**Kick-off: bench robot arm with gripper**

Our dealers sell to small factories that want parts loaded and packed by a robot that works next to people without a fence. We need a six-axis collaborative robot arm for them, delivered with a bought two-finger electric gripper. Plan for 3,000 a year.

What it must do:
- Carry 5 kg at the tool flange, gripper included, and reach 850 mm from the base axis to the tool face with the tool pointing down.
- Turn each axis ±360° at 180°/s, and repeat within ±0.1 mm.
- Weigh at most 22 kg with its gripper, so that two people can mount it without a hoist.
- Meet ISO 10218-1 for work beside people, and IP54 (gripper excepted).
- Hold its pose and load when the stop circuit cuts the supply.

What it must fit:
- Four M8 bolts on a 132 mm circle and two 8 mm dowels on a 120 mm circle, in a solid plate. The supply cable therefore leaves sideways.
- Our cabinet: 48 V DC behind a 12 A fuse, 200 W in typical use, CAN bus.
- Tools to ISO 9409-1-50-4-M6. The gripper weighs 0.9 kg, takes 24 V at 0.6 A through an eight-pin M8 plug, and holds parts 155 mm beyond the tool face. Its separate 5 mm data cable runs to the customer's computer.

The arm's own wiring must not hang outside. A dealer must be able to exchange a faulty joint at the customer's with hand tools.

Factory cost may be 6,500 euros at most without the gripper.

We turn, mill, grind, paint, assemble and test in house. Suppliers nearby press, bend, weld, forge, extrude and cast metal by most methods, mould plastics and rubber, wind springs and populate circuit boards.

**Design reasoning**

**What the load does to each axis**

The worst pose is the arm stretched out level. Axis 2 to 3 is 425 mm and 3 to 4 is 392.25 mm. The tool face can stand another √(94.65² + 82.3²) = 125 mm out, so the 5 kg hangs 943 mm from the shoulder: 46 N m. The links are estimated at 8.39 kg (upper arm with two joints, centred midway), 2.33 kg (forearm), 2.44 kg (two wrists) and 0.19 kg (flange). With the forearm's mass counted at its far end and the wrists' 100 mm beyond it, they add 60 N m.

| Axis | Gravity torque, N m | Motor, steady | Gear, steady / joint, peak | Brake slips at |
|---|---|---|---|---|
| 1 base | none | 112 | 108 / 150 | 128 to 213 |
| 2 shoulder | 106 | 112 | 108 / 150 | 128 to 213 |
| 3 elbow | 47 | 112 | 108 / 150 | 128 to 213 |
| 4 wrist 1 | 8.8 | 12.3 | 11 / 28 | 19 to 31 |
| 5 wrist 2 | 4 from the payload | 12.3 | 11 / 28 | 19 to 31 |
| 6 wrist 3 | none if centred | 12.3 | 11 / 28 | 19 to 31 |

Motor torque is constant × current × ratio × efficiency: 0.135 × 11 × 101 × 0.75 = 112 N m, and 0.09 × 1.8 × 101 × 0.75 = 12.3 N m. Axis 1 carries no gravity torque, but its bearing takes the shoulder's tilting moment.

**Choices that shape the arm**

| Question | Chosen | Rejected, and why |
|---|---|---|
| Joint sizes | two, three of each | One large size: gear and motor weigh 1.45 kg more per wrist, so 19.3 kg becomes 23.6 kg. Three sizes: another set of tools for the elbow alone |
| Arm links | side by side | Forked, in one plane: the tubes meet when the elbow folds |
| Reducer | strain wave, 101:1 | Planetary: one arc minute of play is 0.25 mm at 850 mm |
| Wiring | through hollow joints | Outside loops: ruled out by the brief |

The upper arm lies 135.85 mm beside the base axis and the forearm steps back 121.35 mm. The bare tubes, 86 and 75 mm across, pass with 41 mm between them.

**One joint, built six times**

Each housing is a barrel with a side port. A joint's output bolts to a port on the next piece, so the housings are also the arm's corners. From the output inward stand the gear with its crossed roller bearing, motor, brake, motor encoder, heat sink plate, output encoder and board.

180°/s is 30 rpm, or 3,030 rpm at the motor. There the large motor generates 0.135 × 317 = 43 V, which leaves little of the 48 V to drive current. Whether 5 V will do has to be worked out from the winding's resistance and inductance.

A cable tube pressed into the output flange runs back through the motor shaft. It carries the wires and turns a 17-bit ring under the board. One step is 2π × 943 / 131,072 = 0.045 mm at the stretched arm's tool face. Half a step each at shoulder, elbow and wrist 1 adds up to 0.04 mm of the ±0.1 mm; what rings and gears add is to be tested.

**A brake that gives way**

A full-size friction brake on each motor would add length and mass. Instead a spring lifts a pin between the arms of a steel star on the motor shaft. The star is clamped between a bronze ring and a spring washer, so it slips under a hard stop. At high friction that is only at 213 N m, above the joint's 150 N m peak, so the gear must be tested for it. At a friction of 0.12, a large joint holds 0.12 × 380 N × (13.3 + 14.4 mm) × 101 = 128 N m. A part in the gripper, 1,073 mm from the shoulder, needs 43 N m, and gripper and links 8 + 60, together 111. That leaves at most 17 N m to stop a loaded arm whose supply is cut on its way down, and it could sink onto someone. The spring washer must press harder: its force, like that of the wrists' washer, has to be worked out from the stopping distance and the new drives' weight, and gears and couplings tested at the higher slip torque.

A solenoid holds the pin clear. At 48 V its 72 ohm coil takes 32 W, and six would use 192 W of the 200. So full voltage only pulls it in, and 12 V holds it with 2 W.

**Couplings that a dealer can open**

Screws from inside would mean stripping a joint to remove it. Here the screws wait in the port's threads, their heads pass through keyholes in the output flange, and a 10° or 12° twist locks them. An open spanner tightens them from the side. Twelve M4 at 4 kN each hold 12 × 4 kN × 0.15 × 51 mm = 367 N m by friction, against the 213 N m at which the present brake slips at the latest. A radial M3 screw sets the angle. A PTFE hoop and a rubber band close the seam.

**Tubes and elbow**

The upper tube is 86 mm across with a 5.5 mm wall. Even when the brake slips at 213 N m, stress is only 213 N m / 24,400 mm³ = 9 MPa at its bored-out ends, or some 26 MPa beside their dowel holes, so stiffness decides. A 5 kg load bends the tube enough to lower the tool by about 0.09 mm; a 3 mm wall would give 0.15 mm. The forearm carries less and has a 3 mm wall.

The elbow piece is a hollow bend from 116 to 76 mm. Its screw rings are narrower inside than the hollow between them, so steel cores could not be withdrawn. It is cast round a sand core.

**Materials and processes**

At 9,000 joints of each size a year, dies and moulds pay. Pieces needed once or twice per arm are mostly turned.

| Pieces | Material | Process and what it asks |
|---|---|---|
| Housings | aluminium A380 | die cast; three straight cores with draft; bores and faces machined |
| Heat sink plates | aluminium A380 | die cast with posts and pad seat |
| Caps | PP | injection moulded, 2 mm wall |
| Gaskets; gap pads | foam; silicone | die cut |
| Bands; sliding rings | NBR; PTFE | moulded; cut from sheet |
| Output flanges | aluminium 7075-T6 | turned, keyholes milled |
| Cable tubes, motor shields | aluminium 6061-T6 | turned; shields also milled |
| Motor shafts, brake pins | 42CrMo4 | turned, ground |
| Thrust rings | phosphor bronze | turned |
| Brake stars | steel C45 | blanked, hardened |
| Pin springs | stainless 304 | coiled |
| Arm tubes | aluminium 6063-T6 | extruded, ends turned for an even glue line |
| Elbow piece | aluminium A356 | gravity die cast, ends machined |
| Base bracket, tube flanges, end rings, tool flange | aluminium 6061-T6 | turned, milled or drilled |
| Boards | FR4 | reflow soldered |

Gears, frameless motors, bearings, encoders, solenoids, screws and gripper are bought.

**Wires that twist**

Power and bus run from board to board through tubes with 15 and 10 mm bores. Fine-stranded PTFE wire takes ±360° as twist between grommets. AWG16 runs to wrist 1 behind the 12 A fuse, then AWG24 behind 3.5 A fuses. The base cable enters through a side gland. The gripper's data cable is strapped outside.

**Assembly and service**

Each joint is built from its housing: stator, shaft with rotor, shield, gear, output, brake, plate and board. It is run in alone. The arm then grows from the base upward, with each link's wires laid while it is open. Caps go on once the wires are connected, then the gripper. Brake and encoders can be reached under the cap. The gear's input is bonded to the shaft, so a worn gear means an exchange joint.

**Check against the brief**

| Target | Verdict |
|---|---|
| 5 kg at the flange | not shown even with the load's centre at the tool face: the shoulder's 106 of 108 N m rests on estimated weights, while wrist 1 takes 8.8 of 11. In the gripper's pads the wrists carry only about 2.7 kg, so the 4.1 kg that the gripper leaves is missed: part, gripper and wrists would load wrist 1 with at least 10.3 + 1.1 + 2.6 = 14 N m. The small joints need a stronger gear and motor; as their weight and the longer lever take the shoulder past its gear's 108 and its motor's 112 N m, both have to be chosen anew too |
| 850 mm reach | met: 918 mm with the tool down |
| ±360° | met by each joint alone, as none has a stop; missed in the arm. The folded elbow brings the wrist against the base joint at about 160°, the bench stops the shoulder, and the gripper can meet the forearm. The controller keeps the folded arm off itself; it must also be given the shapes of bench and gripper, which it doesn't have yet, and refuse a move that would bring them and the arm together. Is the range that is left enough for the buyer? |
| 180°/s | missed by shoulder and elbow when they lift the stretched, loaded arm together: the 11 A limit leaves them some 140°/s at most. Will the buyer take the slower lift, or a cabinet with a stronger supply and fuse? For each axis alone to be tested under load |
| ±0.1 mm | to be tested |
| 22 kg | still to be shown: 19.3 kg with gripper by estimate, to which the stronger drives may add 2.7 kg at most |
| ISO 10218-1 | to be tested. Two processors watch each joint, but contact is sensed only from motor current |
| IP54 | to be tested |
| Holding without supply | missed by a loaded arm whose supply is cut on its way down: at a friction of 0.12 the shoulder's brake has at most 17 N m left to stop it, so the washers' force has to be worked out anew. For an arm at rest to be tested, as slip depends on friction. A pin that comes up under an arm of its star lets it turn by up to a whole pitch, 60° or in the wrists 72°. Shoulder and elbow then sink 0.6° each and wrist 1 0.7°, which lowers the stretched arm's tool face by 0.0104 × (943 + 517) + 0.0124 × 125 = 17 mm. Does the buyer still call that holding? |
| Base bolts and dowels, tool face, gripper plug | met: four 8.5 mm holes on 132 mm and two 8 mm dowel holes on 120 mm; four M6 on 50 mm round a 31.5 mm recess; eight-pin M8 socket with 24 V, 0.6 A |
| 48 V, 12 A, CAN | 48 V and CAN met: the base cable brings in both. 12 A missed at full load and speed: shoulder and elbow lifting together take at least (111 + 47) × 3.14 / 0.75 = 660 W, or 14 A. So the controller must limit the arm to 11 A, which isn't in the model yet and slows the two to 11 × 48 × 0.75 / (111 + 47) = 2.5 rad/s, or some 140°/s, at most |
| 200 W typical | to be tested |
| Wiring inside, cable sideways | met for the arm's own wiring: it runs inside joints and tubes, and the gland points sideways 13 mm above the plate |
| Joint exchange on site | to be tested |
| 3,000 a year | suited by the dies and moulds; capacity to be tested |
| 6,500 euros | not costed, which has to be done with the new drives before release; served by two joint sizes, die-cast housings and no torque sensors |

Two more points stay open. At the ends of base and shoulder travel the AWG16 wires take a full turn in about 200 mm, so their life must be tested. The strapped data cable has slack for one job, not for the joints' whole travel, so the manual must have the user set the axes' limits to it for each job.

The model below still has the 380 N washer, the wrists' old washer and the weaker wrist and shoulder drives. I won't release it until all of these are replaced.

design.py (build123d, millimetres) builds the pieces and their assembly, and ends with product, the parts list, where each made piece names the folder of its shop programs. Its other words: bodies: what moves as one, the first standing still; joins: how the copies of a body hold; joints: a tree, each at 0 in the pose drawn; stops: copies that meet at the end of a range; loops: pins that close a linkage; couples: gears, screws, belts and cables; followers: pushed along until they touch; springs: their two ends; cables: drawn only; order: each copy with the way it comes from, and how far; show: about six seconds of the product at work; stands: false if it is held, hung or bolted down; mounted: what a wall, door or bench holds; yearly: how many are made in a year; spec: the ratings, loads, sizes and flows of such a product; drives: what moves each axis; tools: tool points with their payload; unit: two parts of one bought reducer or screw; harnesses: wires and cables with their ends, holds and runs, cut to length. Part 1 of 3:

FILE: design.py
"""Six-axis collaborative arm, 5 kg payload and 850 mm reach, with a two-finger gripper."""

import math
from types import SimpleNamespace as Sizes

from build123d import *


# ---------------------------------------------------------------- axes
SHOULDER_HEIGHT = 89.16
UPPER_ARM = 425
FOREARM = 392.25
WRIST_OFFSET = 109.15  # axis 5 beside axis 1
WRIST_STEP = 94.65  # axis 4 to axis 6
TOOL_STEP = 82.3  # axis 5 to the tool face
SHOULDER_STEP = 135.85  # upper arm beside axis 1
ELBOW_STEP = SHOULDER_STEP + WRIST_STEP - WRIST_OFFSET
POSE = (-34, -69, 132, 63, -56, 0)  # joint angles; at zero the arm lies stretched out level
TRAVEL = 360  # each way, without hard stops; the controller keeps the folded arm off itself
RATIO = 101  # at 75 % efficiency the large joints give 112 N m steady and 164 peak, the small ones 12.3 and 30.7

# ---------------------------------------------------------------- the two joint sizes
# A joint's own frame: z along its axis from the output to the cap, x toward its side port.
LARGE = Sizes(
    name="Large",
    seam=58, barrel=59, out=65.35, port=SHOULDER_STEP - 65.35, mouth=-59,  # radii; output face, port face, open end
    rim=41.5, slope=18,  # the slanted face under the cap
    crotch=0.6, brow=2, flare=26,  # how far the port's blend runs onto the barrel: below, above, at the sides
    dome=[(58.8, 24.2, 62.4), (57, 44, 66.5), (54.5, 57, 68), (54, 57, 68.5), (32, 62.5, 67.5), (6, 65.2, 66)],  # radius, height at the back, at the port
    posts={45: 14, 135: 8, 225: 8, 315: 14}, post_r=49,  # cap screws: angle and length of the standoff under each
    stands=(33, 123, 213, 303),  # the plate has standoffs of its own, and stays put when the board is changed
    bolt=4, bolts=12, bolt_r=51, lip=2.5,  # coupling
    bolt_len=10, bolt_thread=9, pilot=46.5, hub=5, twist=10, keyhole=8.5, key_len=12,  # keyholes and pilot
    wall=4.4, bulkhead=6, window=(18, -10, 34),  # casting; cable window: width, from, to
    gear_size=25, gear_r=55, gear_len=34, ring_len=24, spline_r=42.5, flex_r=31.5,  # hat-type strain wave unit
    fixes=12, fix_r=51, fix_len=30, outs=16, out_r=38.5, out_len=12, oring=(67, 1.5),  # its screws and seal
    stator_r=38, gap_r=22, stack=22, turns=4, kt=0.135, amps=(11, 16),  # frameless motor: N m/A; steady and peak current
    bearing=(25, 37, 7), shoulder_r=14, shaft_bore=19.5, tube=(18, 15), tube_bearing=(17, 23, 4),
    clutch=(25.5, 32, 380), star=(17, 7), circlip=(23.9, 1.2, 3, 4.4),  # bore, outside, newtons; radius and width of an arm's root; groove, thickness, back, lug
    v_ring=("V-25A", 4, 4.7, 6),  # type, section, width of the body, fitted width
    solenoid_r=32, star_arms=6, wheel_r=22, magnet_r=14, board_r=53,  # brake, encoders, board
    motor_at=165, brake_at=245, wheel_at=200, magnet_at=335, pad=(32, 115, 18, 26),  # angles; gap pad: radius, angle, size
    sockets=dict(J1=(0, -29, 90), J2=(25, 16, 326), J3=(0, 14, 90), J4=(36, -6, 0), J6=(-22, -15, 245)), motor_r=32, reader_r=42, bulk=[(8, 34), (22, -30)],  # x, y, facing
    grams=dict(gear=1310, stator=560, rotor=140), rated=108, peak=150,  # N m: the gear's average limit, and the joint's most
)
SMALL = Sizes(
    name="Small",
    seam=37.5, barrel=38, out=47, port=WRIST_STEP - 47, mouth=-41.5,
    rim=23.5, slope=22,
    crotch=3, brow=0.8, flare=17,
    dome=[(37.9, 10, 40.6), (36.2, 38, 46), (34.5, 56, 51), (36, 53, 53.5), (23, 55.4, 55.4), (6, 55.5, 55.5)],
    posts={60: 12, 180: 12, 300: 12}, post_r=29,
    stands=(45, 165, 285),
    bolt=3, bolts=10, bolt_r=32.25, lip=2,
    bolt_len=8, bolt_thread=7.5, pilot=29, hub=4, twist=12, keyhole=6.5, key_len=10,
    wall=3.6, bulkhead=5, window=(14, -8, 22),
    gear_size=14, gear_r=35, gear_len=23.5, ring_len=15.5, spline_r=25, flex_r=18,
    fixes=8, fix_r=32, fix_len=20, outs=8, out_r=22, out_len=10, oring=(38, 0.8),
    stator_r=25, gap_r=15, stack=10, turns=3.5, kt=0.09, amps=(1.8, 4.5),
    bearing=(17, 26, 5), shoulder_r=9.5, shaft_bore=13.2, tube=(12.5, 10), tube_bearing=(12, 18, 4),
    clutch=(17.5, 23, 80), star=(12.5, 4.5), circlip=(16.2, 1, 2.3, 3.8),
    v_ring=("V-16A", 3, 3.4, 4.5),
    solenoid_r=20.5, star_arms=5, wheel_r=15, magnet_r=10.5, board_r=33,
    motor_at=132, brake_at=243, wheel_at=210, magnet_at=330, pad=(19, 172, 10, 14),
    sockets=dict(J1=(4, -23.5, 100), J2=(8.5, 16.5, 322), J3=(-1, 12.5, 90), J4=(18, -1.5, 0), J6=(-8, -6.5, 220)), motor_r=19, reader_r=23.5, bulk=[(-1, 24)],
    grams=dict(gear=410, stator=120, rotor=32), rated=11, peak=28,
)

# What stands on the motor shield is alike in both sizes; heights from the shield's top
STAR_Z, STAR_T, STAR_TIP_W, STAR_PLAY, STAR_EDGE = 1, 1.5, 3, 0.15, 0.4
CLUTCH_H = 1.8
CIRCLIP_Z = STAR_Z + STAR_T + CLUTCH_H
FRICTION_CORD, GROOVE_W, GROOVE_DEPTH = 1, 1.3, 0.65
SHAFT_END, WHEEL_T, TRACK_H = 8.6, 0.6, 1.5
HUB_H, HUB_WALL = 2.8, 3  # of both encoders; each has a set screw, and comes off when the brake is serviced
PLATE_Z, PLATE_T, PLATE_HUB, PLATE_H = 12, 3, 2, 8
PEDESTAL_H, PAD_T = 5.7, 1.5
BOARD_T = 1.6
BEARING_PRESS, DOWEL_PRESS, TUBE_PRESS = 0.01, 0.02, 0.05  # on the diameter; more would take up a thin bearing's play
SHIELD_H, PRELOAD_GAP = 9, 0.7
PIN_D, PIN_LEN, PIN_STROKE, PIN_PLAY, PIN_EDGE = 7, 7.8, 3, 0.06, 0.3
PIN_WELL, PIN_POCKET, PIN_POCKET_D, VENT_D = 8.4, 4.5, 4, 2
STAR_OVERRUN, ROD_OFFSET = 0.5, 2.5  # outward from the pin's centre: to the star's tips, and to the axis of the solenoid's rod
SPRING_D, SPRING_WIRE, PIN_SPRING_LEN = 3.6, 0.3, PIN_WELL - PIN_LEN + PIN_POCKET
SOLENOID_D, SOLENOID_LEN = 12, 16
NOTCH_W, LEAD_NOTCH_W, NOTCH_R, EYE_D = 9, 5, 2.2, 7
GROMMETS = {"Wide grommet": 3.8, "Narrow grommet": 2.2}
STANDOFFS = {"Plate standoff": (PLATE_Z, 10), "Long cap standoff": (14, 8), "Short cap standoff": (8, 8), "Wrist cap standoff": (12, 8)}  # body, stud
READER_SCREW_PITCH = 8
PILOT_LEN, KEY_Z = 5, 3.2  # a coupling's pilot, and its alignment screw below the face
STOCK, DRAFT, LEAD_IN, RIM_BREAK = 0.5, 1.5, 0.5, 0.15  # die castings
GASKET_T, GASKET_GAP, GASKET_W, GASKET_INSET = 3, 2.15, 3, 0.5  # closed-cell foam, squeezed by a third in the cap's rebate
CAP_WALL, CAP_GAP, BEAD_H, BEAD_OUT, WELL_D, WELL_FLOOR = 2, 0.4, 3.2, 0.8, 6.4, 2
SLIDE_T, SLIDE_PLAY, BAND_T, BAND_REBATE = 0.8, 1, 1.2, 0.4
BAND_GRIP, BAND_LIP = 0.6, 0.3  # a band is moulded under size, and the housing bends its lip down
LIP_H, LIP_LEAN, LIP_ROOT, LIP_TIP = 2.2, 1.2, 1, 0.95

for j in (LARGE, SMALL):
    j.gear = j.hub - j.out  # face of the circular spline
    j.seat = j.gear + j.gear_len  # underside of the bulkhead
    j.floor = j.seat + j.bulkhead
    j.iron = j.floor + 1 + j.turns  # underside of the stator's stack
    j.plug = j.iron + j.stack + j.turns + 1  # underside of the motor shield
    j.top = j.plug + SHIELD_H
    j.sleeve = j.plug + j.bearing[2] - 2
    j.plate = j.top + PLATE_Z
    j.board = j.plate + PLATE_H
    j.spline_len = j.gear_len - j.ring_len + 2
    j.band_z = j.lip - BAND_REBATE
    j.band_h = j.out + j.mouth - j.band_z
    j.slide_h = j.band_h - SLIDE_PLAY
    j.slide_r = j.seam - BAND_T - SLIDE_T
    j.journal = j.bearing[0] / 2
    j.boss_r = j.tube_bearing[0] / 2 + 3  # round the cable tube's foot
    j.lip_r = j.bearing[1] / 2 - 1.5
    j.pin_r = j.solenoid_r - ROD_OFFSET
    j.groove = j.top + STAR_Z + STAR_T / 2  # an O-ring centres the brake star
    j.friction_ring = (j.bearing[0] - 1.5, FRICTION_CORD)
    j.notch_r = j.board_r - 5.5
    j.grommet_r = j.board_r - 3

# ---------------------------------------------------------------- links
EDGE_BREAK, RING_BREAK = 0.5, 0.3  # on the cut edges that a hand meets: milled, and turned on the wrist ring
BASE_R, BASE_T, BASE_H = 74.5, 8, SHOULDER_HEIGHT - LARGE.out
BASE_BOLT_R, BASE_BAY, BAY_CORNER = 66, 114, 6  # four M8 on 132; the flat bays between the two sloping cheeks
BAY_RIM = BASE_BAY - 4  # a bay's chamfer runs out before the cheeks
BASE_FLOOR, GLAND_Y, GLAND_Z, GLAND_BAY, GLAND_BAY_H, GLAND_CORNER = 6.5, 56.5, 13, 28, 22, 4.5
EARTH_AT, LUG_T = (-28, 14), 0.8
UPPER_R, FLANGE_T, FLANGE_HUB, FLANGE_BLEND = 43, 4.5, 4.5, 4
UPPER_WALL, FORE_WALL, SPIGOT_LEN, RING_WALL = 5.5, 3, 22, 4
TUBE_SEAT, BOND = 0.5, 0.05  # the tubes' ends are bored out for an even glue line
UPPER_LEN = UPPER_ARM - 2 * (LARGE.port + FLANGE_T + FLANGE_HUB)
ELBOW_FACE, ELBOW_END = ELBOW_STEP - LARGE.out, 68
# Round sections of the bend: centre along the forearm, centre toward the elbow joint, radius, lean
ELBOW_ROWS = [(0, ELBOW_FACE, 58, 0), (1.2, 39, 58, 14), (6.5, 24, 56.5, 27), (16, 12, 52.5, 41), (30, 4, 46.5, 57), (47, 1, 41, 75), (ELBOW_END, 0, 38, 90)]
ELBOW_WALL, ELBOW_RING, ELBOW_FILLET, ELBOW_BORE, ELBOW_BOLT_R, ELBOW_BOLTS = 4.5, 12.5, 3, 22, 27, 8
FORE_R, COLLAR = 37.5, 1.5
WRIST_RING_LEN = SMALL.out + SMALL.mouth + COLLAR
FORE_LEN = FOREARM - SMALL.port - WRIST_RING_LEN - ELBOW_END - COLLAR
LOCK_Z = 6  # locking screw from each end of the forearm tube
TUBE_PIN_D, TUBE_PIN_LEN, TUBE_PIN_Z = 4, 8, 10  # two dowels at each end of the upper tube set axes 2 and 3 parallel, and back the bond
WRIST_NECK = 27.5  # room for the spanner's jaws
# Tool face to ISO 9409-1-50-4-M6
TOOL_LEN, TOOL_BOSS_R, TOOL_BOSS_H, TOOL_RECESS_R, TOOL_RECESS_H, TOOL_BOLT_R = TOOL_STEP - SMALL.out, 31.5, 6.5, 15.75, 6, 25
SOCKET_X, SOCKET_Z, SOCKET_FLAT = 36, -15.5, 12
TOOL_FLOOR, TOOL_SPACER, TOOL_BOARD_R, TOOL_BOARD_FLAT = -23, 3, 27.5, 22
TOOL_HEADER, TOOL_TERMINAL, TOOL_SCREW_R = 11, (-3, 19, 200), 23
CLIP_REACH, CLIP_W, CLIP_T = 6, 6, 0.8
TOOL_PINS = {"AI2": "white", "AI3": "brown", "DI1": "green", "DI0": "yellow", "+24V": "grey", "DO1": "pink", "DO0": "blue", "GND": "red"}
STRAP_W, STRAP_T, DATA_CABLE = 22, 2, 5
UPPER_STRAPS, FORE_STRAPS = (112, 306), (116, 310)  # from the shoulder and from the elbow

# Gripper: z from its foot, x the way it opens; pivots with the fingers wide open
COUPLING_T = 11
KNUCKLE, KNEE, INNER_PIVOT, LINK = (30.6, 54.9), (31.5, -4.1), (12.7, 61.4), (37.6, 43)
GRIP_STROKE, GRIP_ANGLE = 45, 38
WORM_R, WORM_RATIO = 7, 40

PITCH = {2: 0.4, 2.5: 0.45, 3: 0.5, 4: 0.7, 5: 0.8, 6: 1, 8: 1.25}
CLEARANCE = {2: 2.2, 2.5: 2.7, 3: 3.4, 4: 4.5, 5: 5.5, 6: 6.6}
UP = (Align.CENTER, Align.CENTER, Align.MIN)
DOWN = (Align.CENTER, Align.CENTER, Align.MAX)


# ---------------------------------------------------------------- features
def sin(a):
    return math.sin(math.radians(a))


def cos(a):
    return math.cos(math.radians(a))


def tan(a):
    return math.tan(math.radians(a))


def polar(r, a, aside=0):
    return (r * cos(a) - aside * sin(a), r * sin(a) + aside * cos(a))


for j in (LARGE, SMALL):
    j.sockets |= {ref: (*polar(r, a), a) for ref, r, a in (("J5", j.motor_r, j.motor_at), ("J7", j.reader_r, j.wheel_at), ("J8", j.reader_r, j.magnet_at))}


def circle_of(r, count, first=0):
    return [polar(r, first + 360 * k / count) for k in range(count)]


def above(z):
    return Plane.XY.offset(z)


def below(z):
    return Plane((0, 0, z), x_dir=(1, 0, 0), z_dir=(0, 0, -1))


def chamfered(profile):
    """The corners of a half section of (radius, z) or (radius, z, chamfer)."""
    corners = []
    for k, p in enumerate(profile):
        if len(p) == 2:
            corners.append(p)
            continue
        for q in (profile[k - 1], profile[(k + 1) % len(profile)]):
            f = p[2] / math.dist(p[:2], q[:2])
            corners.append((p[0] + (q[0] - p[0]) * f, p[1] + (q[1] - p[1]) * f))
    return corners


def section(profile):
    with BuildSketch(Plane.XZ) as half:
        with BuildLine():
            Polyline(*chamfered(profile), close=True)
        make_face()
    return half.sketch


def annulus(inner, outer, z0, z1):
    return [(inner, z0), (outer, z0), (outer, z1), (inner, z1)]


def broken_rim(r, z, size, way=1):
    """The section that a chamfer takes off a round edge: outside (1), or at a bore's mouth (-1)."""
    return section([(r - way * (size + 1), z + 1), (r + way, z + 1), (r + way, z - size - 1)])


def turned(profile):
    with BuildPart() as part:
        revolve(section(profile), Axis.Z)
    return part.part


def holes(face, at, d, depth, thread=0, pitch=None, reamed=False):
    """Like holes that go into a face; thread is the tapped depth."""
    pitch = pitch or PITCH.get(d)
    return Sizes(face=face, at=at, d=d, depth=depth, thread=thread, pitch=pitch, reamed=reamed, core=d - pitch if thread else d)


def drills(h):
    """What these holes take away, with the drill's point."""
    mouth = [(h.d / 2, 0), (h.d / 2, -h.thread), (h.core / 2, -h.thread)] if h.thread else [(h.d / 2, 0)]
    tool = turned([(0, 0), *mouth, (h.core / 2, -h.depth), (0, -h.depth - h.core / 2 * tan(20))])
    return [h.face.location * Pos(*p) * tool for p in h.at]


def threads(h):
    return [{"male": False, "d": h.d, "pitch": h.pitch, "from": list(h.face.from_local_coords((*p, 0))), "to": list(h.face.from_local_coords((*p, -h.thread)))} for p in h.at]


def stud(d, z0, z1, pitch=None):
    return [{"male": True, "d": d, "pitch": pitch or PITCH[d], "from": [0, 0, z0], "to": [0, 0, z1]}]


# ---------------------------------------------------------------- keyhole coupling
def bolt_angles(j):
    return [360 * (k + 0.5) / j.bolts for k in range(j.bolts)]


def bolt_places(j):
    return [polar(j.bolt_r, a) for a in bolt_angles(j)]


def port_holes(j, face):
    return holes(face, bolt_places(j), j.bolt, j.bolt_thread + 1.5, j.bolt_thread)


def key_face(j, face):
    return Plane(face.location * Plane((j.seam, 0, -KEY_Z), x_dir=(0, 1, 0), z_dir=(1, 0, 0)).location)


def key_hole(j, face, wall=None):
    """The radial thread of the alignment screw; threadlocker holds and seals it"""
    wall = wall or j.seam - j.pilot
    return holes(key_face(j, face).offset(0.5), [(0, 0)], 3, wall + 2.5, wall + 1.5)


def keyholes(j):
    with BuildSketch() as slots:
        for a in bolt_angles(j):
            SlotArc(Edge.make_circle(j.bolt_r, start_angle=a, end_angle=a + j.twist), CLEARANCE[j.bolt])
        with Locations(*[polar(j.bolt_r, a + j.twist) for a in bolt_angles(j)]):
            Circle(j.keyhole / 2)
    return slots.sketch


def key_notch(j):
    """The slot in a pilot that takes the alignment screw's tip."""
    with BuildPart() as notch:
        with Locations((j.pilot - 2, 0, -1)):
            Box(9, 3.1, PILOT_LEN, align=DOWN)
    return notch.part


# ---------------------------------------------------------------- joint housing
def rim_plane(j, lift=0):
    return Plane((0, 0, j.rim + lift), x_dir=(cos(j.slope), 0, sin(j.slope)), z_dir=(-sin(j.slope), 0, cos(j.slope)))


def port_plane(j):
    return Plane((j.port, 0, 0), x_dir=(0, 0, 1), z_dir=(1, 0, 0))


def neck(j):
    """The side port: it starts round and runs out tangent to the barrel."""
    count, guides = 48, []
    for a in (360 * k / count for k in range(count)):
        y, z, low = j.seam * sin(a), j.seam * cos(a), (1 - cos(a)) / 2
        reach = (j.crotch * low + j.brow * (1 - low)) * cos(a) ** 2 + j.flare * sin(a) ** 2
        turn = 84 * math.asin(0.93 * sin(a)) / math.asin(0.93)
        start = Vector(j.port + STOCK, y, z)
        meet = Vector((j.barrel - y * sin(turn)) / cos(turn), y, z)
        foot = Vector(*polar(j.barrel - 0.08, turn), z + reach * cos(a) / math.hypot(cos(a), 0.6 * sin(a)))
        foot = Vector(foot.X, foot.Y, foot.Z if z < 0 else z + (foot.Z - z) * 0.25)
        guides.append((start, (start + meet * 2) / 3, meet, foot))

    def hoop(points):
        return Wire([Edge.make_spline(points, periodic=True, parameters=list(range(count + 1)))])

    hoops = [hoop([bezier(g, t) for g in guides]) for t in (0, 0.15, 0.35, 0.6, 0.82, 1)]
    root = hoop([Vector(-10, g[-1].Y * 0.5, g[-1].Z * 0.9) for g in guides])
    return Solid(Shell([Face(hoops[0]), *Shell.make_loft(hoops).faces(), *Shell.make_loft([hoops[-1], root]).faces(), Face(root)]))


def bezier(points, t):
    n = len(points) - 1
    return sum((Vector(p) * (math.comb(n, k) * t**k * (1 - t) ** (n - k)) for k, p in enumerate(points)), Vector())


def housing_skin(j):
    with BuildPart() as skin:
        Cylinder(j.barrel, 4 * j.barrel, rotation=(0, 0, 180))
        split(bisect_by=rim_plane(j), keep=Keep.BOTTOM)
        chamfer(skin.faces().sort_by(Axis.Z)[-1].edges(), RIM_BREAK)
        add(neck(j))
        split(bisect_by=rim_plane(j), keep=Keep.BOTTOM)
        split(bisect_by=above(j.mouth), keep=Keep.TOP)
    return skin.part


def motor_room(j):
    """Cored from the cap's side: the stator's sleeve, its ribs, and the front bearing's seat"""
    high, sleeve, lean = j.barrel + 10, j.sleeve + STOCK, tan(DRAFT)
    rise, seat_r = sleeve - j.floor, j.bearing[1] / 2 - STOCK
    ledge = j.floor - j.bearing[2] + STOCK
    with BuildPart() as room:
        revolve(section([(0, ledge - 5), (j.lip_r - STOCK - 0.3, ledge - 5), (j.lip_r - STOCK, ledge), (seat_r - 0.4, ledge), (seat_r, j.floor),
                         (j.stator_r - 1.1, j.floor, 0.8), (j.stator_r - 0.3, sleeve), (j.stator_r + 2.6, sleeve), (j.stator_r + 2.6 + rise * lean, j.floor, 0.8),
                         (j.barrel - j.wall, j.floor, 0.8), (j.barrel - j.wall + (high - j.floor) * tan(1), high), (0, high)]), Axis.Z)
        with BuildSketch(above(sleeve)) as ribs:
            with Locations(*[Rot(0, 0, a) * Pos(j.stator_r + 0.9, 0) for a in j.stands]):
                Rectangle(j.barrel - j.stator_r, 6, align=(Align.MIN, Align.CENTER))
        extrude(ribs.sketch, amount=-rise - 1, taper=-DRAFT, mode=Mode.SUBTRACT)
    return room.part


def gear_room(j):
    """Cored from the output's side, round the bearing's hub"""
    hub_r, hub_z, roof = j.bearing[1] / 2 + 2.5, j.floor - j.bearing[2] - 2, j.seat - STOCK
    return turned([(0, j.mouth - 1), (j.gear_r + 0.9, j.mouth - 1), (j.gear_r + 0.3, j.seat - 7), (j.gear_r - 0.3, j.seat - 6), (j.gear_r - 0.6, roof),
                   (hub_r + 1.5, roof), (hub_r, hub_z), (0, hub_z)])


def port_room(j):
    """Cored from the port: screw bosses along the wall, and the cable window in the barrel"""
    face, depth = port_plane(j).offset(1), j.port - 0.46 * j.barrel
    bore, boss = j.seam - j.wall + 0.6, 2 * j.bolt
    width, low, high = j.window
    with BuildPart() as room:
        with BuildSketch(face):
            Circle(bore)
        extrude(amount=-depth, taper=1)
        with BuildSketch(face):
            with PolarLocations(j.pilot + 9.7, j.bolts, 180 / j.bolts):
                SlotOverall(20, boss)
        extrude(amount=-depth - 1, taper=-0.7, mode=Mode.SUBTRACT)
        Cylinder(j.barrel - j.wall + 3.2, 4 * j.barrel, rotation=(0, 0, 180), mode=Mode.SUBTRACT)
        with BuildSketch(face):
            with Locations(((low + high) / 2, 0)):
                SlotOverall(high - low, width)
        extrude(amount=j.barrel - j.wall - 3 - j.port, taper=2)
    return room.part


def housing_holes(j):
    return Sizes(gear=holes(below(j.seat), circle_of(j.fix_r, j.fixes), j.bolt, j.bulkhead + 3, j.bulkhead + 1.5),
                 stands=holes(above(j.sleeve), stand_places(j), 3, 9, 7), port=port_holes(j, port_plane(j)), key=key_hole(j, port_plane(j), j.wall))


def housing(j):
    with BuildPart() as part:
        add(housing_skin(j))
        for room in (motor_room, gear_room, port_room):
            add(room(j), mode=Mode.SUBTRACT)
        seat_r, ledge = j.bearing[1] / 2, j.floor - j.bearing[2]
        revolve(section([(0, ledge - 3), (j.lip_r, ledge - 3), (j.lip_r, ledge), (seat_r, ledge), (seat_r, j.floor, LEAD_IN),
                         (seat_r + 1, j.floor), (seat_r + 1, j.iron), (j.stator_r, j.iron), (j.stator_r, j.sleeve, LEAD_IN),
                         (j.barrel - j.wall, j.sleeve), (j.barrel - j.wall, j.sleeve + 1), (0, j.sleeve + 1)]), Axis.Z, mode=Mode.SUBTRACT)
        revolve(section(annulus(j.gear_r - 16.2, j.gear_r, j.seat - 8, j.seat)), Axis.Z, mode=Mode.SUBTRACT)
        with Locations(port_plane(j)):
            Cylinder(j.seam + 2, 2, align=UP, mode=Mode.SUBTRACT)
            Cylinder(j.pilot, PILOT_LEN + 0.5, align=DOWN, mode=Mode.SUBTRACT)
        for h in vars(housing_holes(j)).values():
            add(drills(h), mode=Mode.SUBTRACT)
    return part.part


# ---------------------------------------------------------------- cap
def post_places(j):
    return [polar(j.post_r, a) for a in j.posts]


def stand_places(j):
    return [polar(j.post_r, a) for a in j.stands]


def post_top(j, a):
    return j.board + BOARD_T + j.posts[a]


def slanted_hoop(r, back, front):
    """A circle seen along the axis, on a plane that rises from the back to the port."""
    along = Vector(2 * r, 0, front - back)
    return Wire([Edge.make_ellipse(along.length / 2, r, Plane((0, 0, (back + front) / 2), x_dir=along, z_dir=along.cross(Vector(0, 1, 0))))])


def rim_hoop(j, r, lift):
    return slanted_hoop(r, j.rim + lift - r * tan(j.slope), j.rim + lift + r * tan(j.slope))


def dome(j, inset=0, drop=0, end=1):
    rows = [(r - inset, back - drop, front - drop) for r, back, front in j.dome]
    return Solid.make_loft([slanted_hoop(*bezier(rows, end * k / 18)) for k in range(19)])


def cap_skin(j):
    with BuildPart() as skin:
        add(dome(j))
        if j is SMALL:  # a raised strip down the back, and a shallow pad on each side of it
            for a, width, top in ((180, 10, 44), (147, 14, 30), (213, 14, 30)):
                with BuildPart(mode=Mode.ADD):
                    with BuildSketch(Plane((0, 0, 0), x_dir=(*polar(1, a + 90), 0), z_dir=(*polar(1, a), 0)).offset(30)):
                        Trapezoid(width + 2, top, 88, align=(Align.CENTER, Align.MIN))
                    extrude(amount=12)
                    add(dome(j, -0.5, 0.2, 0.45), mode=Mode.INTERSECT)
        add(Solid.make_loft([rim_hoop(j, j.barrel + BEAD_OUT, CAP_GAP), rim_hoop(j, j.barrel + BEAD_OUT - 0.1, CAP_GAP + BEAD_H)]))
        for a in j.posts:
            with Locations((*polar(j.post_r, a), post_top(j, a) + WELL_FLOOR)):
                Cone(WELL_D / 2, WELL_D / 2 + 0.5, 15, align=UP, mode=Mode.SUBTRACT)
    return skin.part


def cap_room(j):
    with BuildPart() as room:
        add(dome(j, CAP_WALL, CAP_WALL))
        for a in j.posts:
            with Locations((*polar(j.post_r + 0.8, a), post_top(j, a))):
                Cone(WELL_D / 2 + 2.4, WELL_D / 2 + 3, 18, align=UP, mode=Mode.SUBTRACT)
            with Locations((*polar(j.post_r, a), post_top(j, a) + WELL_FLOOR)):
                Cylinder(CLEARANCE[3] / 2, WELL_FLOOR + 0.5, align=DOWN)
        add(Solid.make_loft([rim_hoop(j, j.barrel - GASKET_INSET + 0.15, 0), rim_hoop(j, j.barrel - GASKET_INSET + 0.05, GASKET_GAP)]))
    return room.part


def cap(j):
    with BuildPart() as part:
        add(cap_skin(j))
        add(cap_room(j), mode=Mode.SUBTRACT)
    return part.part


def gasket(j):
    r = j.barrel - GASKET_INSET
    with BuildPart() as part:
        with BuildSketch():
            Ellipse(r / cos(j.slope), r)
            Ellipse((r - GASKET_W) / cos(j.slope), r - GASKET_W, mode=Mode.SUBTRACT)
        extrude(amount=GASKET_T)
    return part.part


# ---------------------------------------------------------------- output side
def pilot_profile(j):
    """From the pilot's bore round to the coupling's face; 0.1 of play in the port."""
    return [(j.pilot - 2.5, -PILOT_LEN, 0.3), (j.pilot - 0.05, -PILOT_LEN, 0.6), (j.pilot - 0.05, 0), (j.seam, 0, 0.3)]


def output_flange_profile(j):
    bore, seat, ledge = j.tube[1] / 2, j.tube_bearing[0] / 2, 1 - PILOT_LEN
    return [(bore, -PILOT_LEN, 0.7), (j.boss_r, -PILOT_LEN), (j.boss_r, 0), (j.pilot - 2.5, 0), *pilot_profile(j), (j.seam, j.band_z), (j.slide_r, j.band_z), (j.slide_r, j.lip),
            (j.spline_r + 2.5, j.lip), (j.spline_r + 2.5, j.hub + 2, 0.3), (j.spline_r + 0.02, j.hub + 2, 0.4), (j.spline_r + 0.02, j.hub), (seat, j.hub, 0.3), (seat, ledge), (bore, ledge)]


def output_holes(j):
    return holes(below(0), circle_of(j.out_r, j.outs, 180 / j.outs), CLEARANCE[j.bolt], j.hub + 0.3)


def output_flange(j):
    with BuildPart() as part:
        revolve(section(output_flange_profile(j)), Axis.Z)
        extrude(keyholes(j), amount=j.lip, mode=Mode.SUBTRACT)
        add(key_notch(j), mode=Mode.SUBTRACT)
        add(drills(output_holes(j)), mode=Mode.SUBTRACT)
    return part.part


def cable_tube_profile(j):
    """Pressed into the output flange down to its ledge; it carries the output's angle back to the board, and centres the plate"""
    outer, inner, foot, seat = j.tube[0] / 2, j.tube[1] / 2, (j.tube_bearing[0] + TUBE_PRESS) / 2, j.tube_bearing[0] / 2 - 0.01
    start, step, end = 1 - PILOT_LEN, j.out + j.plate - 1.5, j.out + j.board - 0.7
    return [(inner, start), (foot, start, 0.3), (foot, j.hub + 1), (outer, j.hub + 1), (outer, step), (seat, step), (seat, end, 0.3), (inner, end, 0.3)]


def sliding_ring(j):
    """A slit PTFE hoop that keeps the band off the screw heads"""
    with BuildPart() as part:
        revolve(section(annulus(j.slide_r, j.slide_r + SLIDE_T, 0, j.slide_h)), Axis.Z, 359)
    return part.part


def band_profile(j):
    """As moulded. Stretched into the seam, its foot stays with the flange; its thin, slanted lip lies on the housing with about 10 N."""
    bore, tip, edge = j.seam - BAND_T - BAND_GRIP, j.band_h + BAND_LIP, j.seam - LIP_LEAN
    return [(bore, 0), (j.seam, 0), (j.seam, tip - LIP_H), (edge, tip), (edge - LIP_TIP, tip), (j.seam - LIP_ROOT, tip - LIP_H), (bore, tip - LIP_H)]


# ---------------------------------------------------------------- motor, brake, plate and board
def shaft_profile(j, stock=0):
    """stock: what the lathe leaves on the journals for grinding."""
    bore, seat, cam = j.shaft_bore / 2, j.journal + BEARING_PRESS / 2 + stock, j.journal - 0.5
    start, step, end = j.gear + 1, j.gear + j.spline_len + 2, j.top + SHAFT_END
    return [(bore, start), (cam, start, 0.3), (cam, step), (seat, step, 0.2), (seat, j.floor), (j.shoulder_r, j.floor), (j.shoulder_r, j.floor + 1), (j.shoulder_r + 1, j.floor + 1),
            (j.shoulder_r + 1, j.iron - 0.5), (j.shoulder_r, j.iron - 0.5), (j.shoulder_r, j.plug, 0.3), (seat, j.plug), (seat, end, 0.3), (bore, end)]


def shaft_flat(j):
    """The flat that drives the wave generator: its distance from the axis, and where it ends."""
    return j.journal - 1, j.gear + j.spline_len + 1


def shaft_grooves(j):
    """Radius of the root, lower edge and width."""
    return {"friction ring": (j.journal - GROOVE_DEPTH, j.groove - GROOVE_W / 2, GROOVE_W), "circlip": (j.circlip[0] / 2, j.top + CIRCLIP_Z - 0.1, j.circlip[1] + 0.1)}


def motor_shaft(j):
    across, end = shaft_flat(j)
    with BuildPart() as part:
        revolve(section(shaft_profile(j)), Axis.Z)
        with Locations((across + 2, 0, end)):
            Box(4, 20, 30, align=DOWN, mode=Mode.SUBTRACT)
        for root, z, width in shaft_grooves(j).values():
            revolve(section(annulus(root, j.journal + 1, z, z + width)), Axis.Z, mode=Mode.SUBTRACT)
    return part.part


def shield_profile(j):
    seat, plug, roof = j.bearing[1] / 2, j.stator_r - 0.02, j.plug + j.bearing[2] + PRELOAD_GAP
    return [(j.lip_r, roof), (seat, roof), (seat, j.plug, 0.3), (plug, j.plug, 0.4), (plug, j.sleeve), (j.board_r, j.sleeve, 0.3), (j.board_r, j.top, 0.3), (j.lip_r, j.top)]


def notches(list_of):
    """Round-ended cable notches that run out through the edge: (angle, radius of the root, width)."""
    with BuildSketch() as cuts:
        for a, root, width in list_of:
            with Locations(Rot(0, 0, a) * Pos(root + 20, 0)):
                RectangleRounded(40, width, NOTCH_R)
    return cuts.sketch


def shield_notches(j):
    return [(0, j.stator_r + 2, 14), (j.motor_at, j.stator_r - 6.5, NOTCH_W)]


def edge_notches(j, deeper=0):
    return [(j.motor_at, j.notch_r - 2 * deeper, NOTCH_W), *[(a, j.board_r - 4.5 - deeper, LEAD_NOTCH_W) for a in (j.wheel_at, j.magnet_at)]]


def shield_holes(j):
    return Sizes(stands=holes(above(j.top), stand_places(j), CLEARANCE[3], j.top - j.sleeve + 0.3), vent=holes(above(j.top), [polar(j.pin_r, j.brake_at)], VENT_D, SHIELD_H + 0.3))


def motor_shield(j):
    with BuildPart() as part:
        revolve(section(shield_profile(j)), Axis.Z)
        extrude(notches(shield_notches(j)), amount=j.top + 1, mode=Mode.SUBTRACT)
        for h in vars(shield_holes(j)).values():
            add(drills(h), mode=Mode.SUBTRACT)
        with Locations((*polar(j.pin_r, j.brake_at), j.top)):  # the brake pin's only guide; its mouth clears the end of the solenoid's rod
            CounterSinkHole(PIN_D / 2, PIN_D / 2 + LEAD_IN, PIN_WELL - 0.5, 90)
            Cylinder(PIN_D / 2 - 0.1, PIN_WELL, align=DOWN, mode=Mode.SUBTRACT)
    return part.part


def thrust_ring_profile(j):
    return annulus(j.journal + 0.05, j.journal + 1.5, 0, SHIELD_H - j.bearing[2] + STAR_Z)


def star_outline(j):
    """Corners of the brake star, each with its radius. The hub is light; the long tapered arms meet the pin with their straight flanks, and give under its blow."""
    (root, wide), tip = j.star, j.pin_r + STAR_OVERRUN
    arm = ((root, -wide / 2), (tip, -STAR_TIP_W / 2), (tip, STAR_TIP_W / 2), (root, wide / 2))
    return [(*polar(r, 360 * (k + 0.5) / j.star_arms, aside), 1) for k in range(j.star_arms) for r, aside in arm]


def brake_star(j):
    with BuildPart() as part:
        with BuildSketch() as star:
            Polygon(*[p[:2] for p in star_outline(j)], align=None)
            fillet(star.vertices(), star_outline(j)[0][2])
        extrude(amount=STAR_T)
        with Locations(below(0)):  # the lead-in slides over the O-ring
            CounterSinkHole(j.journal + STAR_PLAY, j.journal + STAR_PLAY + STAR_EDGE, STAR_T, 90)
    return part.part


def brake_pin_profile(stock=0):
    """It stands on its spring in the shield, which takes the star's blow; the solenoid's rod only bears on its flat top, outside the star's tips."""
    r = (PIN_D - PIN_PLAY) / 2 + stock
    return [(0, PIN_POCKET - PIN_LEN), (PIN_POCKET_D / 2, PIN_POCKET - PIN_LEN), (PIN_POCKET_D / 2, -PIN_LEN), (r, -PIN_LEN, 0.4 + stock), (r, 0, PIN_EDGE + stock), (0, 0)]


def reader_screws(r, a):
    return [polar(r + 4.5, a, side * READER_SCREW_PITCH / 2) for side in (-1, 1)]


def plate_core(j):
    seat = j.tube_bearing[1] / 2
    return turned([(0, -PLATE_HUB), (seat - 1.5, -PLATE_HUB), (seat - 1, PLATE_T), (0, PLATE_T)])


def plate_casting(j):
    seat = j.tube_bearing[1] / 2
    r, a, deep, wide = j.pad
    with BuildPart() as part:
        with BuildSketch():
            Circle(j.board_r)
            add(notches([(0, j.notch_r - 1.5, NOTCH_W), *edge_notches(j, 1.5)]), mode=Mode.SUBTRACT)
        extrude(amount=PLATE_T)
        Cone(seat + 2, seat + 2.4, PLATE_HUB, align=DOWN)
        with Locations(above(PLATE_T)), Locations(*post_places(j)):
            Cone(3.6, 3.2, PLATE_H - PLATE_T, align=UP)
        with BuildSketch(above(PLATE_T)):
            with Locations(Rot(0, 0, a) * Pos(r, 0)):
                RectangleRounded(deep + 1, wide + 1, 1.5)
        extrude(amount=PEDESTAL_H - PLATE_T, taper=5)
        add(plate_core(j), mode=Mode.SUBTRACT)
    return part.part


def plate_holes(j):
    through = PLATE_T + 2
    return Sizes(posts=holes(above(PLATE_H), post_places(j), 3, PLATE_H + 2.5, PLATE_H + 1.5), stands=holes(above(PLATE_T), stand_places(j), CLEARANCE[3], PLATE_T + 0.5),
                 solenoid=holes(above(PLATE_T), [polar(j.solenoid_r, j.brake_at)], 6, through + 1, through, pitch=0.75),
                 readers=holes(above(PLATE_T), reader_screws(j.wheel_r, j.wheel_at) + reader_screws(j.magnet_r, j.magnet_at), 2, through + 1, through))


def heat_sink_plate(j):
    with BuildPart() as part:
        add(plate_casting(j))
        with Locations(above(PLATE_T)):
            Cylinder((j.tube_bearing[1] - BEARING_PRESS) / 2, j.tube_bearing[2], align=DOWN, mode=Mode.SUBTRACT)
        for h in vars(plate_holes(j)).values():
            add(drills(h), mode=Mode.SUBTRACT)
    return part.part


def gap_pad(j):
    with BuildPart() as part:
        with BuildSketch():
            RectangleRounded(*j.pad[2:], 1)
        extrude(amount=PAD_T)
    return part.part


def drive_board(j):
    """The middle eye and the notch at the port each take a grommet."""
    with BuildPart() as part:
        with BuildSketch():
            Circle(j.board_r)
            add(notches(edge_notches(j)), mode=Mode.SUBTRACT)
            Circle(EYE_D / 2, mode=Mode.SUBTRACT)
            SlotCenterPoint((j.board_r, 0), (j.grommet_r, 0), EYE_D, mode=Mode.SUBTRACT)
            with Locations(polar(j.solenoid_r, j.brake_at)):
                Circle(SOLENOID_D / 2 + 0.5, mode=Mode.SUBTRACT)
            with Locations(*post_places(j)):
                Circle(1.6, mode=Mode.SUBTRACT)
        extrude(amount=BOARD_T)
    return part.part


# ---------------------------------------------------------------- the made pieces of the joints
def make_large_housing():
    return housing(LARGE)


def make_small_housing():
    return housing(SMALL)


def make_large_cap():
    return cap(LARGE)


def make_small_cap():
    return cap(SMALL)


def make_large_gasket():
    return gasket(LARGE)


def make_small_gasket():
    return gasket(SMALL)


def make_large_output_flange():
    return output_flange(LARGE)


def make_small_output_flange():
    return output_flange(SMALL)


def make_large_cable_tube():
    return turned(cable_tube_profile(LARGE))


def make_small_cable_tube():
    return turned(cable_tube_profile(SMALL))


def make_large_sliding_ring():
    return sliding_ring(LARGE)


def make_small_sliding_ring():
    return sliding_ring(SMALL)


def make_large_band():
    return turned(band_profile(LARGE))


def make_small_band():
    return turned(band_profile(SMALL))


def make_large_motor_shaft():
    return motor_shaft(LARGE)


def make_small_motor_shaft():
    return motor_shaft(SMALL)


def make_large_motor_shield():
    return motor_shield(LARGE)


def make_small_motor_shield():
    return motor_shield(SMALL)


def make_large_thrust_ring():
    return turned(thrust_ring_profile(LARGE))


def make_small_thrust_ring():
    return turned(thrust_ring_profile(SMALL))


def make_large_brake_star():
    return brake_star(LARGE)


def make_small_brake_star():
    return brake_star(SMALL)


def make_large_heat_sink_plate():
    return heat_sink_plate(LARGE)


def make_small_heat_sink_plate():
    return heat_sink_plate(SMALL)


def make_large_gap_pad():
    return gap_pad(LARGE)


def make_small_gap_pad():
    return gap_pad(SMALL)


def make_large_drive_board():
    return drive_board(LARGE)


def make_small_drive_board():
    return drive_board(SMALL)


def make_brake_pin():
    return turned(brake_pin_profile())


def make_pin_spring():
    """It lifts pin and plunger with 1.5 N, falling to 0.7 N."""
    return turned(annulus(SPRING_D / 2 - SPRING_WIRE, SPRING_D / 2, 0, PIN_SPRING_LEN))


# ---------------------------------------------------------------- base, tubes, elbow and tool flange
BASE_PORT = Plane((0, 0, BASE_H), x_dir=(*polar(1, 120), 0), z_dir=(0, 0, 1))
GLAND_FACE = Plane((0, GLAND_Y, GLAND_Z), x_dir=(1, 0, 0), z_dir=(0, 1, 0))
BASE_PROFILE = [(0, 0), (BASE_R, 0, 0.5), (BASE_R, BASE_T + 0.5), (LARGE.seam, BASE_H - 3), (LARGE.seam, BASE_H, 0.3), (LARGE.pilot, BASE_H, 0.4), (LARGE.pilot, BASE_FLOOR), (0, BASE_FLOOR)]
BASE_HOLES = Sizes(port=port_holes(LARGE, BASE_PORT), key=key_hole(LARGE, BASE_PORT), bolts=holes(above(BASE_T), circle_of(BASE_BOLT_R, 4, 45), 8.5, BASE_T + 0.5),
                   dowels=holes(below(0), circle_of(BASE_BOLT_R - 6, 2), 8, 9, reamed=True), gland=holes(GLAND_FACE, [(0, 0)], 12, 16, 13.5, pitch=1.5),
                   earth=holes(above(BASE_FLOOR), [EARTH_AT], 4, BASE_FLOOR + 2.5, BASE_FLOOR + 1.5))


def base_bay():
    """A flat bay for two of the bolts, between the sloping cheeks."""
    with BuildSketch() as bay:
        Polygon((0, 0), polar(200, 90 - BASE_BAY / 2), polar(200, 90 + BASE_BAY / 2), align=None)
        Circle(LARGE.seam + 0.2, mode=Mode.SUBTRACT)
        fillet(bay.vertices().sort_by(Axis.Y)[:2], BAY_CORNER)
    return bay.sketch


def make_base_bracket():
    with BuildPart() as part:
        revolve(section(BASE_PROFILE), Axis.Z)
        with BuildSketch(above(BASE_T)):
            with PolarLocations(0, 2):
                add(base_bay())
        extrude(amount=BASE_H, mode=Mode.SUBTRACT)
        for middle in (90, 270):
            revolve(Rot(0, 0, middle - BAY_RIM / 2) * broken_rim(BASE_R, BASE_T, EDGE_BREAK), Axis.Z, BAY_RIM, mode=Mode.SUBTRACT)
        with BuildSketch():
            with Locations((0, GLAND_Y + 20)):
                RectangleRounded(GLAND_BAY, 40, GLAND_CORNER)
        extrude(amount=GLAND_BAY_H, mode=Mode.SUBTRACT)
        for h in vars(BASE_HOLES).values():
            add(drills(h), mode=Mode.SUBTRACT)
    return part.part


UPPER_SPIGOT = UPPER_R - UPPER_WALL + TUBE_SEAT - BOND
FLANGE_END = FLANGE_T + FLANGE_HUB + SPIGOT_LEN
TUBE_FLANGE_PROFILE = [(UPPER_SPIGOT - 3, 0), (LARGE.pilot - 2.5, 0), *pilot_profile(LARGE), (LARGE.seam, FLANGE_T, 0.8), (UPPER_R, FLANGE_T), (UPPER_R, FLANGE_T + FLANGE_HUB),
                       (UPPER_SPIGOT, FLANGE_T + FLANGE_HUB), (UPPER_SPIGOT, FLANGE_END, 1), (UPPER_SPIGOT - 3, FLANGE_END, 0.5)]
TUBE_FLANGE_HOLES = holes(below(0), bolt_places(LARGE), CLEARANCE[4], FLANGE_T + 0.5)


def pin_holes(r, heights, d, wall):
    return [holes(Plane((0, side * r, 0), x_dir=(0, 0, 1), z_dir=(0, side, 0)), [(z, 0) for z in heights], d, wall + 2, reamed=True) for side in (1, -1)]


FLANGE_PIN_HOLES = pin_holes(UPPER_SPIGOT, [FLANGE_T + FLANGE_HUB + TUBE_PIN_Z], TUBE_PIN_D, 3)
TUBE_PIN_HOLES = pin_holes(UPPER_R, [TUBE_PIN_Z, UPPER_LEN - TUBE_PIN_Z], TUBE_PIN_D - DOWEL_PRESS, UPPER_WALL)


def make_tube_flange():
    with BuildPart() as part:
        revolve(section(TUBE_FLANGE_PROFILE), Axis.Z)
        fillet(part.edges().filter_by(GeomType.CIRCLE).filter_by(lambda e: math.isclose(e.radius, UPPER_R)).sort_by(Axis.Z)[0], FLANGE_BLEND)
        add(key_notch(LARGE), mode=Mode.SUBTRACT)
        for h in (TUBE_FLANGE_HOLES, *FLANGE_PIN_HOLES):
            add(drills(h), mode=Mode.SUBTRACT)
    return part.part


def tube_profile(r, wall, length):
    bore, seat, deep = r - wall, r - wall + TUBE_SEAT, SPIGOT_LEN + 1
    return [(seat, 0, 0.5), (r, 0, 0.3), (r, length, 0.3), (seat, length, 0.5), (seat, length - deep), (bore, length - deep), (bore, deep), (seat, deep)]

def make_upper_arm_tube():
    with BuildPart() as part:
        revolve(section(tube_profile(UPPER_R, UPPER_WALL, UPPER_LEN)), Axis.Z)
        for h in TUBE_PIN_HOLES:
            add(drills(h), mode=Mode.SUBTRACT)
    return part.part


def lock_face(r, z):
    return Plane((r, 0, z), x_dir=(0, 0, 1), z_dir=(1, 0, 0))


FORE_TUBE_HOLES = holes(lock_face(FORE_R, 0), [(LOCK_Z, 0), (FORE_LEN - LOCK_Z, 0)], 4.1, FORE_WALL + 1)


def make_forearm_tube():
    with BuildPart() as part:
        revolve(section(tube_profile(FORE_R, FORE_WALL, FORE_LEN)), Axis.Z)
        add(drills(FORE_TUBE_HOLES), mode=Mode.SUBTRACT)
    return part.part


FORE_SPIGOT = FORE_R - FORE_WALL + TUBE_SEAT - BOND
ELBOW_PILOT = 2.5  # a web across it holds the wires in a grommet
ELBOW_RING_PROFILE = [(ELBOW_BORE - 3, BOARD_T - ELBOW_PILOT), (EYE_D / 2, BOARD_T - ELBOW_PILOT), (EYE_D / 2, -ELBOW_PILOT),
                      (ELBOW_BORE - 0.02, -ELBOW_PILOT, 0.5), (ELBOW_BORE - 0.02, 0), (FORE_R, 0, 0.2), (FORE_R, COLLAR), (FORE_SPIGOT, COLLAR),
                      (FORE_SPIGOT, COLLAR + SPIGOT_LEN, 1), (FORE_SPIGOT - RING_WALL, COLLAR + SPIGOT_LEN, 0.5), (FORE_SPIGOT - RING_WALL, FLANGE_T), (ELBOW_BORE - 3, FLANGE_T, 0.5)]
ELBOW_RING_HOLES = Sizes(bolts=holes(below(0), circle_of(ELBOW_BOLT_R, ELBOW_BOLTS, 180 / ELBOW_BOLTS), CLEARANCE[4], FLANGE_T + 0.5), lock=holes(lock_face(FORE_SPIGOT, COLLAR + LOCK_Z), [(0, 0)], 4, RING_WALL + 3, RING_WALL + 1.6))
WRIST_RING_PROFILE = [*pilot_profile(SMALL), (SMALL.seam, SMALL.band_z, RING_BREAK), (SMALL.slide_r, SMALL.band_z), (SMALL.slide_r, SMALL.lip),
                      (WRIST_NECK, SMALL.lip), (WRIST_NECK, WRIST_RING_LEN - COLLAR), (FORE_R, WRIST_RING_LEN - COLLAR, RING_BREAK), (FORE_R, WRIST_RING_LEN, RING_BREAK),
                      (FORE_SPIGOT, WRIST_RING_LEN), (FORE_SPIGOT, WRIST_RING_LEN + SPIGOT_LEN, 1), (FORE_SPIGOT - RING_WALL, WRIST_RING_LEN + SPIGOT_LEN, 0.5),
                      (FORE_SPIGOT - RING_WALL, WRIST_RING_LEN + 2.5), (WRIST_NECK - 2.5, WRIST_RING_LEN + 2.5, 0.5), (WRIST_NECK - 2.5, 0), (SMALL.pilot - 2.5, -1.5)]
WRIST_RING_LOCK = holes(Plane((-FORE_SPIGOT, 0, WRIST_RING_LEN + LOCK_Z), x_dir=(0, 0, 1), z_dir=(-1, 0, 0)), [(0, 0)], 4, RING_WALL + 3, RING_WALL + 1.6)


def make_elbow_ring():
    with BuildPart() as part:
        revolve(section(ELBOW_RING_PROFILE), Axis.Z)
        for h in vars(ELBOW_RING_HOLES).values():
            add(drills(h), mode=Mode.SUBTRACT)
    return part.part


def make_wrist_ring():
    with BuildPart() as part:
        revolve(section(WRIST_RING_PROFILE), Axis.Z)
        extrude(keyholes(SMALL), amount=SMALL.lip, mode=Mode.SUBTRACT)
        add(key_notch(SMALL), mode=Mode.SUBTRACT)
        add(drills(WRIST_RING_LOCK), mode=Mode.SUBTRACT)
    return part.part


ELBOW_PORT = Plane((0, 0, ELBOW_FACE), x_dir=(-1, 0, 0), z_dir=(0, 0, 1))
ELBOW_SPOUT = Plane((ELBOW_END, 0, 0), x_dir=(0, 0, 1), z_dir=(1, 0, 0))
ELBOW_ENDS = [(ELBOW_PORT, LARGE.seam, LARGE.pilot), (ELBOW_SPOUT, ELBOW_ROWS[-1][2], ELBOW_BORE)]  # face, outer radius, bore's radius
ELBOW_HOLES = Sizes(port=port_holes(LARGE, ELBOW_PORT), key=key_hole(LARGE, ELBOW_PORT), spout=holes(ELBOW_SPOUT, ELBOW_RING_HOLES.bolts.at, 4, 10.5, 9))


def elbow_body(wall=0):
    with BuildPart() as body:
        for x, z, r, lean in ELBOW_ROWS:
            with BuildSketch(Plane((x, 0, z), x_dir=(cos(lean), 0, sin(lean)), z_dir=(sin(lean), 0, -cos(lean)))):
                Circle(r - wall)
        loft()
    return body.part


def elbow_core(stock=0, prints=1):
    """The hollow, which leaves a ring for the screws at each end"""
    with BuildPart() as core:
        add(elbow_body(ELBOW_WALL))
        for face in (ELBOW_PORT, ELBOW_SPOUT):
            split(bisect_by=face.offset(-ELBOW_RING), keep=Keep.BOTTOM)
        fillet(core.faces().filter_by(GeomType.PLANE).edges(), ELBOW_FILLET)
        for face, _, r in ELBOW_ENDS:
            with Locations(face.offset(prints)):
                Cylinder(r - stock, prints + ELBOW_RING + 1, align=DOWN)
    return core.part


def make_elbow_piece():
    with BuildPart() as part:
        add(elbow_body())
        add(elbow_core(), mode=Mode.SUBTRACT)
        for face, outside, bore in ELBOW_ENDS:
            for rim in (broken_rim(outside, 0, EDGE_BREAK), broken_rim(bore, 0, LEAD_IN, -1)):
                revolve(face.location * rim, Axis(face.origin, face.z_dir), mode=Mode.SUBTRACT)
        for h in vars(ELBOW_HOLES).values():
            add(drills(h), mode=Mode.SUBTRACT)
    return part.part


TOOL_FACE = below(-TOOL_LEN)
SOCKET_FACE = lock_face(SOCKET_X, SOCKET_Z)
TOOL_PROFILE = [(0, TOOL_RECESS_H - TOOL_LEN), (TOOL_RECESS_R, TOOL_RECESS_H - TOOL_LEN), (TOOL_RECESS_R, -TOOL_LEN, 0.5), (TOOL_BOSS_R, -TOOL_LEN, 0.8), (TOOL_BOSS_R, TOOL_BOSS_H - TOOL_LEN),
                (SMALL.seam, TOOL_BOSS_H - TOOL_LEN, 1.2), (SMALL.seam, 0, 0.3), (SMALL.pilot, 0, 0.3), (SMALL.pilot, TOOL_FLOOR), (0, TOOL_FLOOR)]
TOOL_HOLES = Sizes(port=port_holes(SMALL, Plane.XY), key=key_hole(SMALL, Plane.XY), bolts=holes(TOOL_FACE, circle_of(TOOL_BOLT_R, 4, 45), 6, 10, 8),
                   pin=holes(TOOL_FACE, [(TOOL_BOLT_R, 0)], 6, 7, reamed=True), socket=holes(SOCKET_FACE, [(0, 0)], 8, 11, 9.5, pitch=1),
                   board=holes(above(TOOL_FLOOR), [polar(TOOL_SCREW_R, a) for a in (75, 285, 180)], 2.5, 7.5, 6.5))


def make_tool_flange():
    with BuildPart() as part:
        revolve(section(TOOL_PROFILE), Axis.Z)
        with Locations(SOCKET_FACE):
            Box(SOCKET_FLAT, 40, 5, align=UP, mode=Mode.SUBTRACT)
        for h in vars(TOOL_HOLES).values():
            add(drills(h), mode=Mode.SUBTRACT)
    return part.part


def make_tool_board():
    with BuildPart() as part:
        with BuildSketch():
            Circle(TOOL_BOARD_R)
            with Locations((TOOL_BOARD_FLAT + 10, 0)):
                Rectangle(20, 60, mode=Mode.SUBTRACT)
            with Locations(*TOOL_HOLES.board.at):
                Circle(CLEARANCE[2.5] / 2, mode=Mode.SUBTRACT)
        extrude(amount=BOARD_T)
    return part.part


# ---------------------------------------------------------------- bought: strain wave unit, from the circular spline's face
BRIM, SEAL_H = 2.5, 3


def roller_row(j):
    """Middle and half diagonal of the crossed rollers."""
    return (j.spline_len + SEAL_H + j.gear_len - BRIM) / 2 - 0.5, j.gear_len / 10


def gear_holes(j):
    return holes(below(j.gear_len - j.ring_len), circle_of(j.fix_r, j.fixes), CLEARANCE[j.bolt], j.ring_len + 1)


def spline_holes(j):
    return holes(below(0), output_holes(j).at, j.bolt, j.spline_len + 1, j.spline_len)


def flexspline(j):
    z, boss = j.gear_len - BRIM, j.spline_r + 3
    with BuildPart() as part:
        revolve(section([(j.flex_r - 0.6, 3), (j.flex_r, 3), (j.flex_r, z), (j.gear_r - 0.02, z), (j.gear_r - 0.02, j.gear_len, 0.4), (boss, j.gear_len), (boss, z + 0.6), (j.flex_r - 0.6, z + 0.6)]), Axis.Z)
        add(drills(gear_holes(j)), mode=Mode.SUBTRACT)
    return part.part


def output_bearing_outer(j):
    (z, half), front, r = roller_row(j), j.gear_len - j.ring_len, j.spline_r + 0.03
    with BuildPart() as part:
        revolve(section([(r + 3, front), (j.gear_r - 0.02, front, 0.4), (j.gear_r - 0.02, j.gear_len - BRIM), (r, j.gear_len - BRIM), (r, z + half), (r + half, z), (r, z - half), (r, front + SEAL_H), (r + 3, front + SEAL_H)]), Axis.Z)
        add(drills(gear_holes(j)), mode=Mode.SUBTRACT)
    return part.part


def output_bearing_inner(j):
    (z, half), r, end = roller_row(j), j.spline_r, j.gear_len - BRIM - 0.5
    return turned([(j.flex_r + 1, j.spline_len), (r, j.spline_len), (r, z - half), (r + half, z), (r, z + half), (r, end), (j.flex_r + 1, end)])


def output_seal(j):
    z, r = j.gear_len - j.ring_len, j.spline_r
    return turned([(r + 0.5, z), (r + 3.03, z), (r + 3.03, z + SEAL_H), (r + 2.2, z + SEAL_H), (r + 2.2, z + 0.8), (r + 1.2, z + 0.8), (r + 0.7, z + 2.7), (r, z + 2.7), (r, z + 2.2)])


def circular_spline(j):
    r, cord = sum(j.oring) / 2, j.oring[1]
    with BuildPart() as part:
        revolve(section([(j.flex_r + 0.05, 0), (j.spline_r, 0, 0.5), (j.spline_r, j.spline_len), (j.flex_r + 0.05, j.spline_len)]), Axis.Z)
        revolve(section(annulus(r - 0.7 * cord, r + 0.7 * cord, 0, 0.8 * cord)), Axis.Z, mode=Mode.SUBTRACT)
        add(drills(spline_holes(j)), mode=Mode.SUBTRACT)
    return part.part


def wave_generator(j):
    """The oval cam with its thin ball bearing, on a bore with a flat; its hub backs the V-ring. Drawn round"""
    r, z0, z1, bore, back = j.flex_r - 0.65, 4.5, j.spline_len, j.journal - 0.49, j.v_ring[3]
    race = r - j.flex_r / 5
    with BuildPart() as part:
        revolve(section([(bore, back), (race, back), (race, z0 + 1), (r - 1, z0 + 1), (r - 1, z0), (r, z0), (r, z1), (r - 1, z1), (r - 1, z1 - 1), (race, z1 - 1), (race, z1),
                         (bore + 2.5, z1), (bore + 2.5, z1 + 2), (bore, z1 + 2, 0.2)]), Axis.Z)
        with Locations((shaft_flat(j)[0] + 0.52, 0, back)):
            Box(1, j.journal, z1 - back, align=UP)
    return part.part


def v_ring(j):
    """It turns with the shaft and keeps the grease out of the hollow; the lip is drawn as fitted"""
    r, (_, high, body, fitted) = 0.975 * (j.journal - 0.5), j.v_ring
    hinge = fitted - body
    return turned([(r, hinge), (r + high - 0.6, 0), (r + high, 0), (r + 1.2, hinge + 0.3), (r + high - 0.4, hinge + 0.8), (r + high - 1, fitted), (r, fitted)])


def o_ring(bore, cord):
    with BuildPart() as part:
        Torus((bore + cord) / 2, cord / 2)
    return part.part


# ---------------------------------------------------------------- bought: motor, bearings, encoders, solenoid
def stator(j):
    inner, outer, r = j.gap_r + 1, j.stator_r - 1.5, j.stator_r - 0.02
    return turned([(j.gap_r, 0), (inner, 0), (inner, -j.turns, 1), (outer, -j.turns, 1), (outer, 0), (r, 0), (r, j.stack), (outer, j.stack),
                   (outer, j.stack + j.turns, 1), (inner, j.stack + j.turns, 1), (inner, j.stack), (j.gap_r, j.stack)])


def rotor(j):
    with BuildPart() as part:
        revolve(section(annulus(j.shoulder_r + 0.02, j.gap_r - 0.5, -0.5, j.stack + 0.5)), Axis.Z)
        with PolarLocations(j.gap_r, 10):  # gaps between the ten magnets
            Box(5, 1.5, 3 * j.stack, mode=Mode.SUBTRACT)
    return part.part


def raceway(bore, outside, width, play=0):
    r = bore / 2 + 0.16 * (outside - bore) + play
    return [(r - 0.4, 0), (r - 0.4, 0.4 * width), (r, 0.4 * width), (r, 0.6 * width), (r - 0.4, 0.6 * width), (r - 0.4, width)]
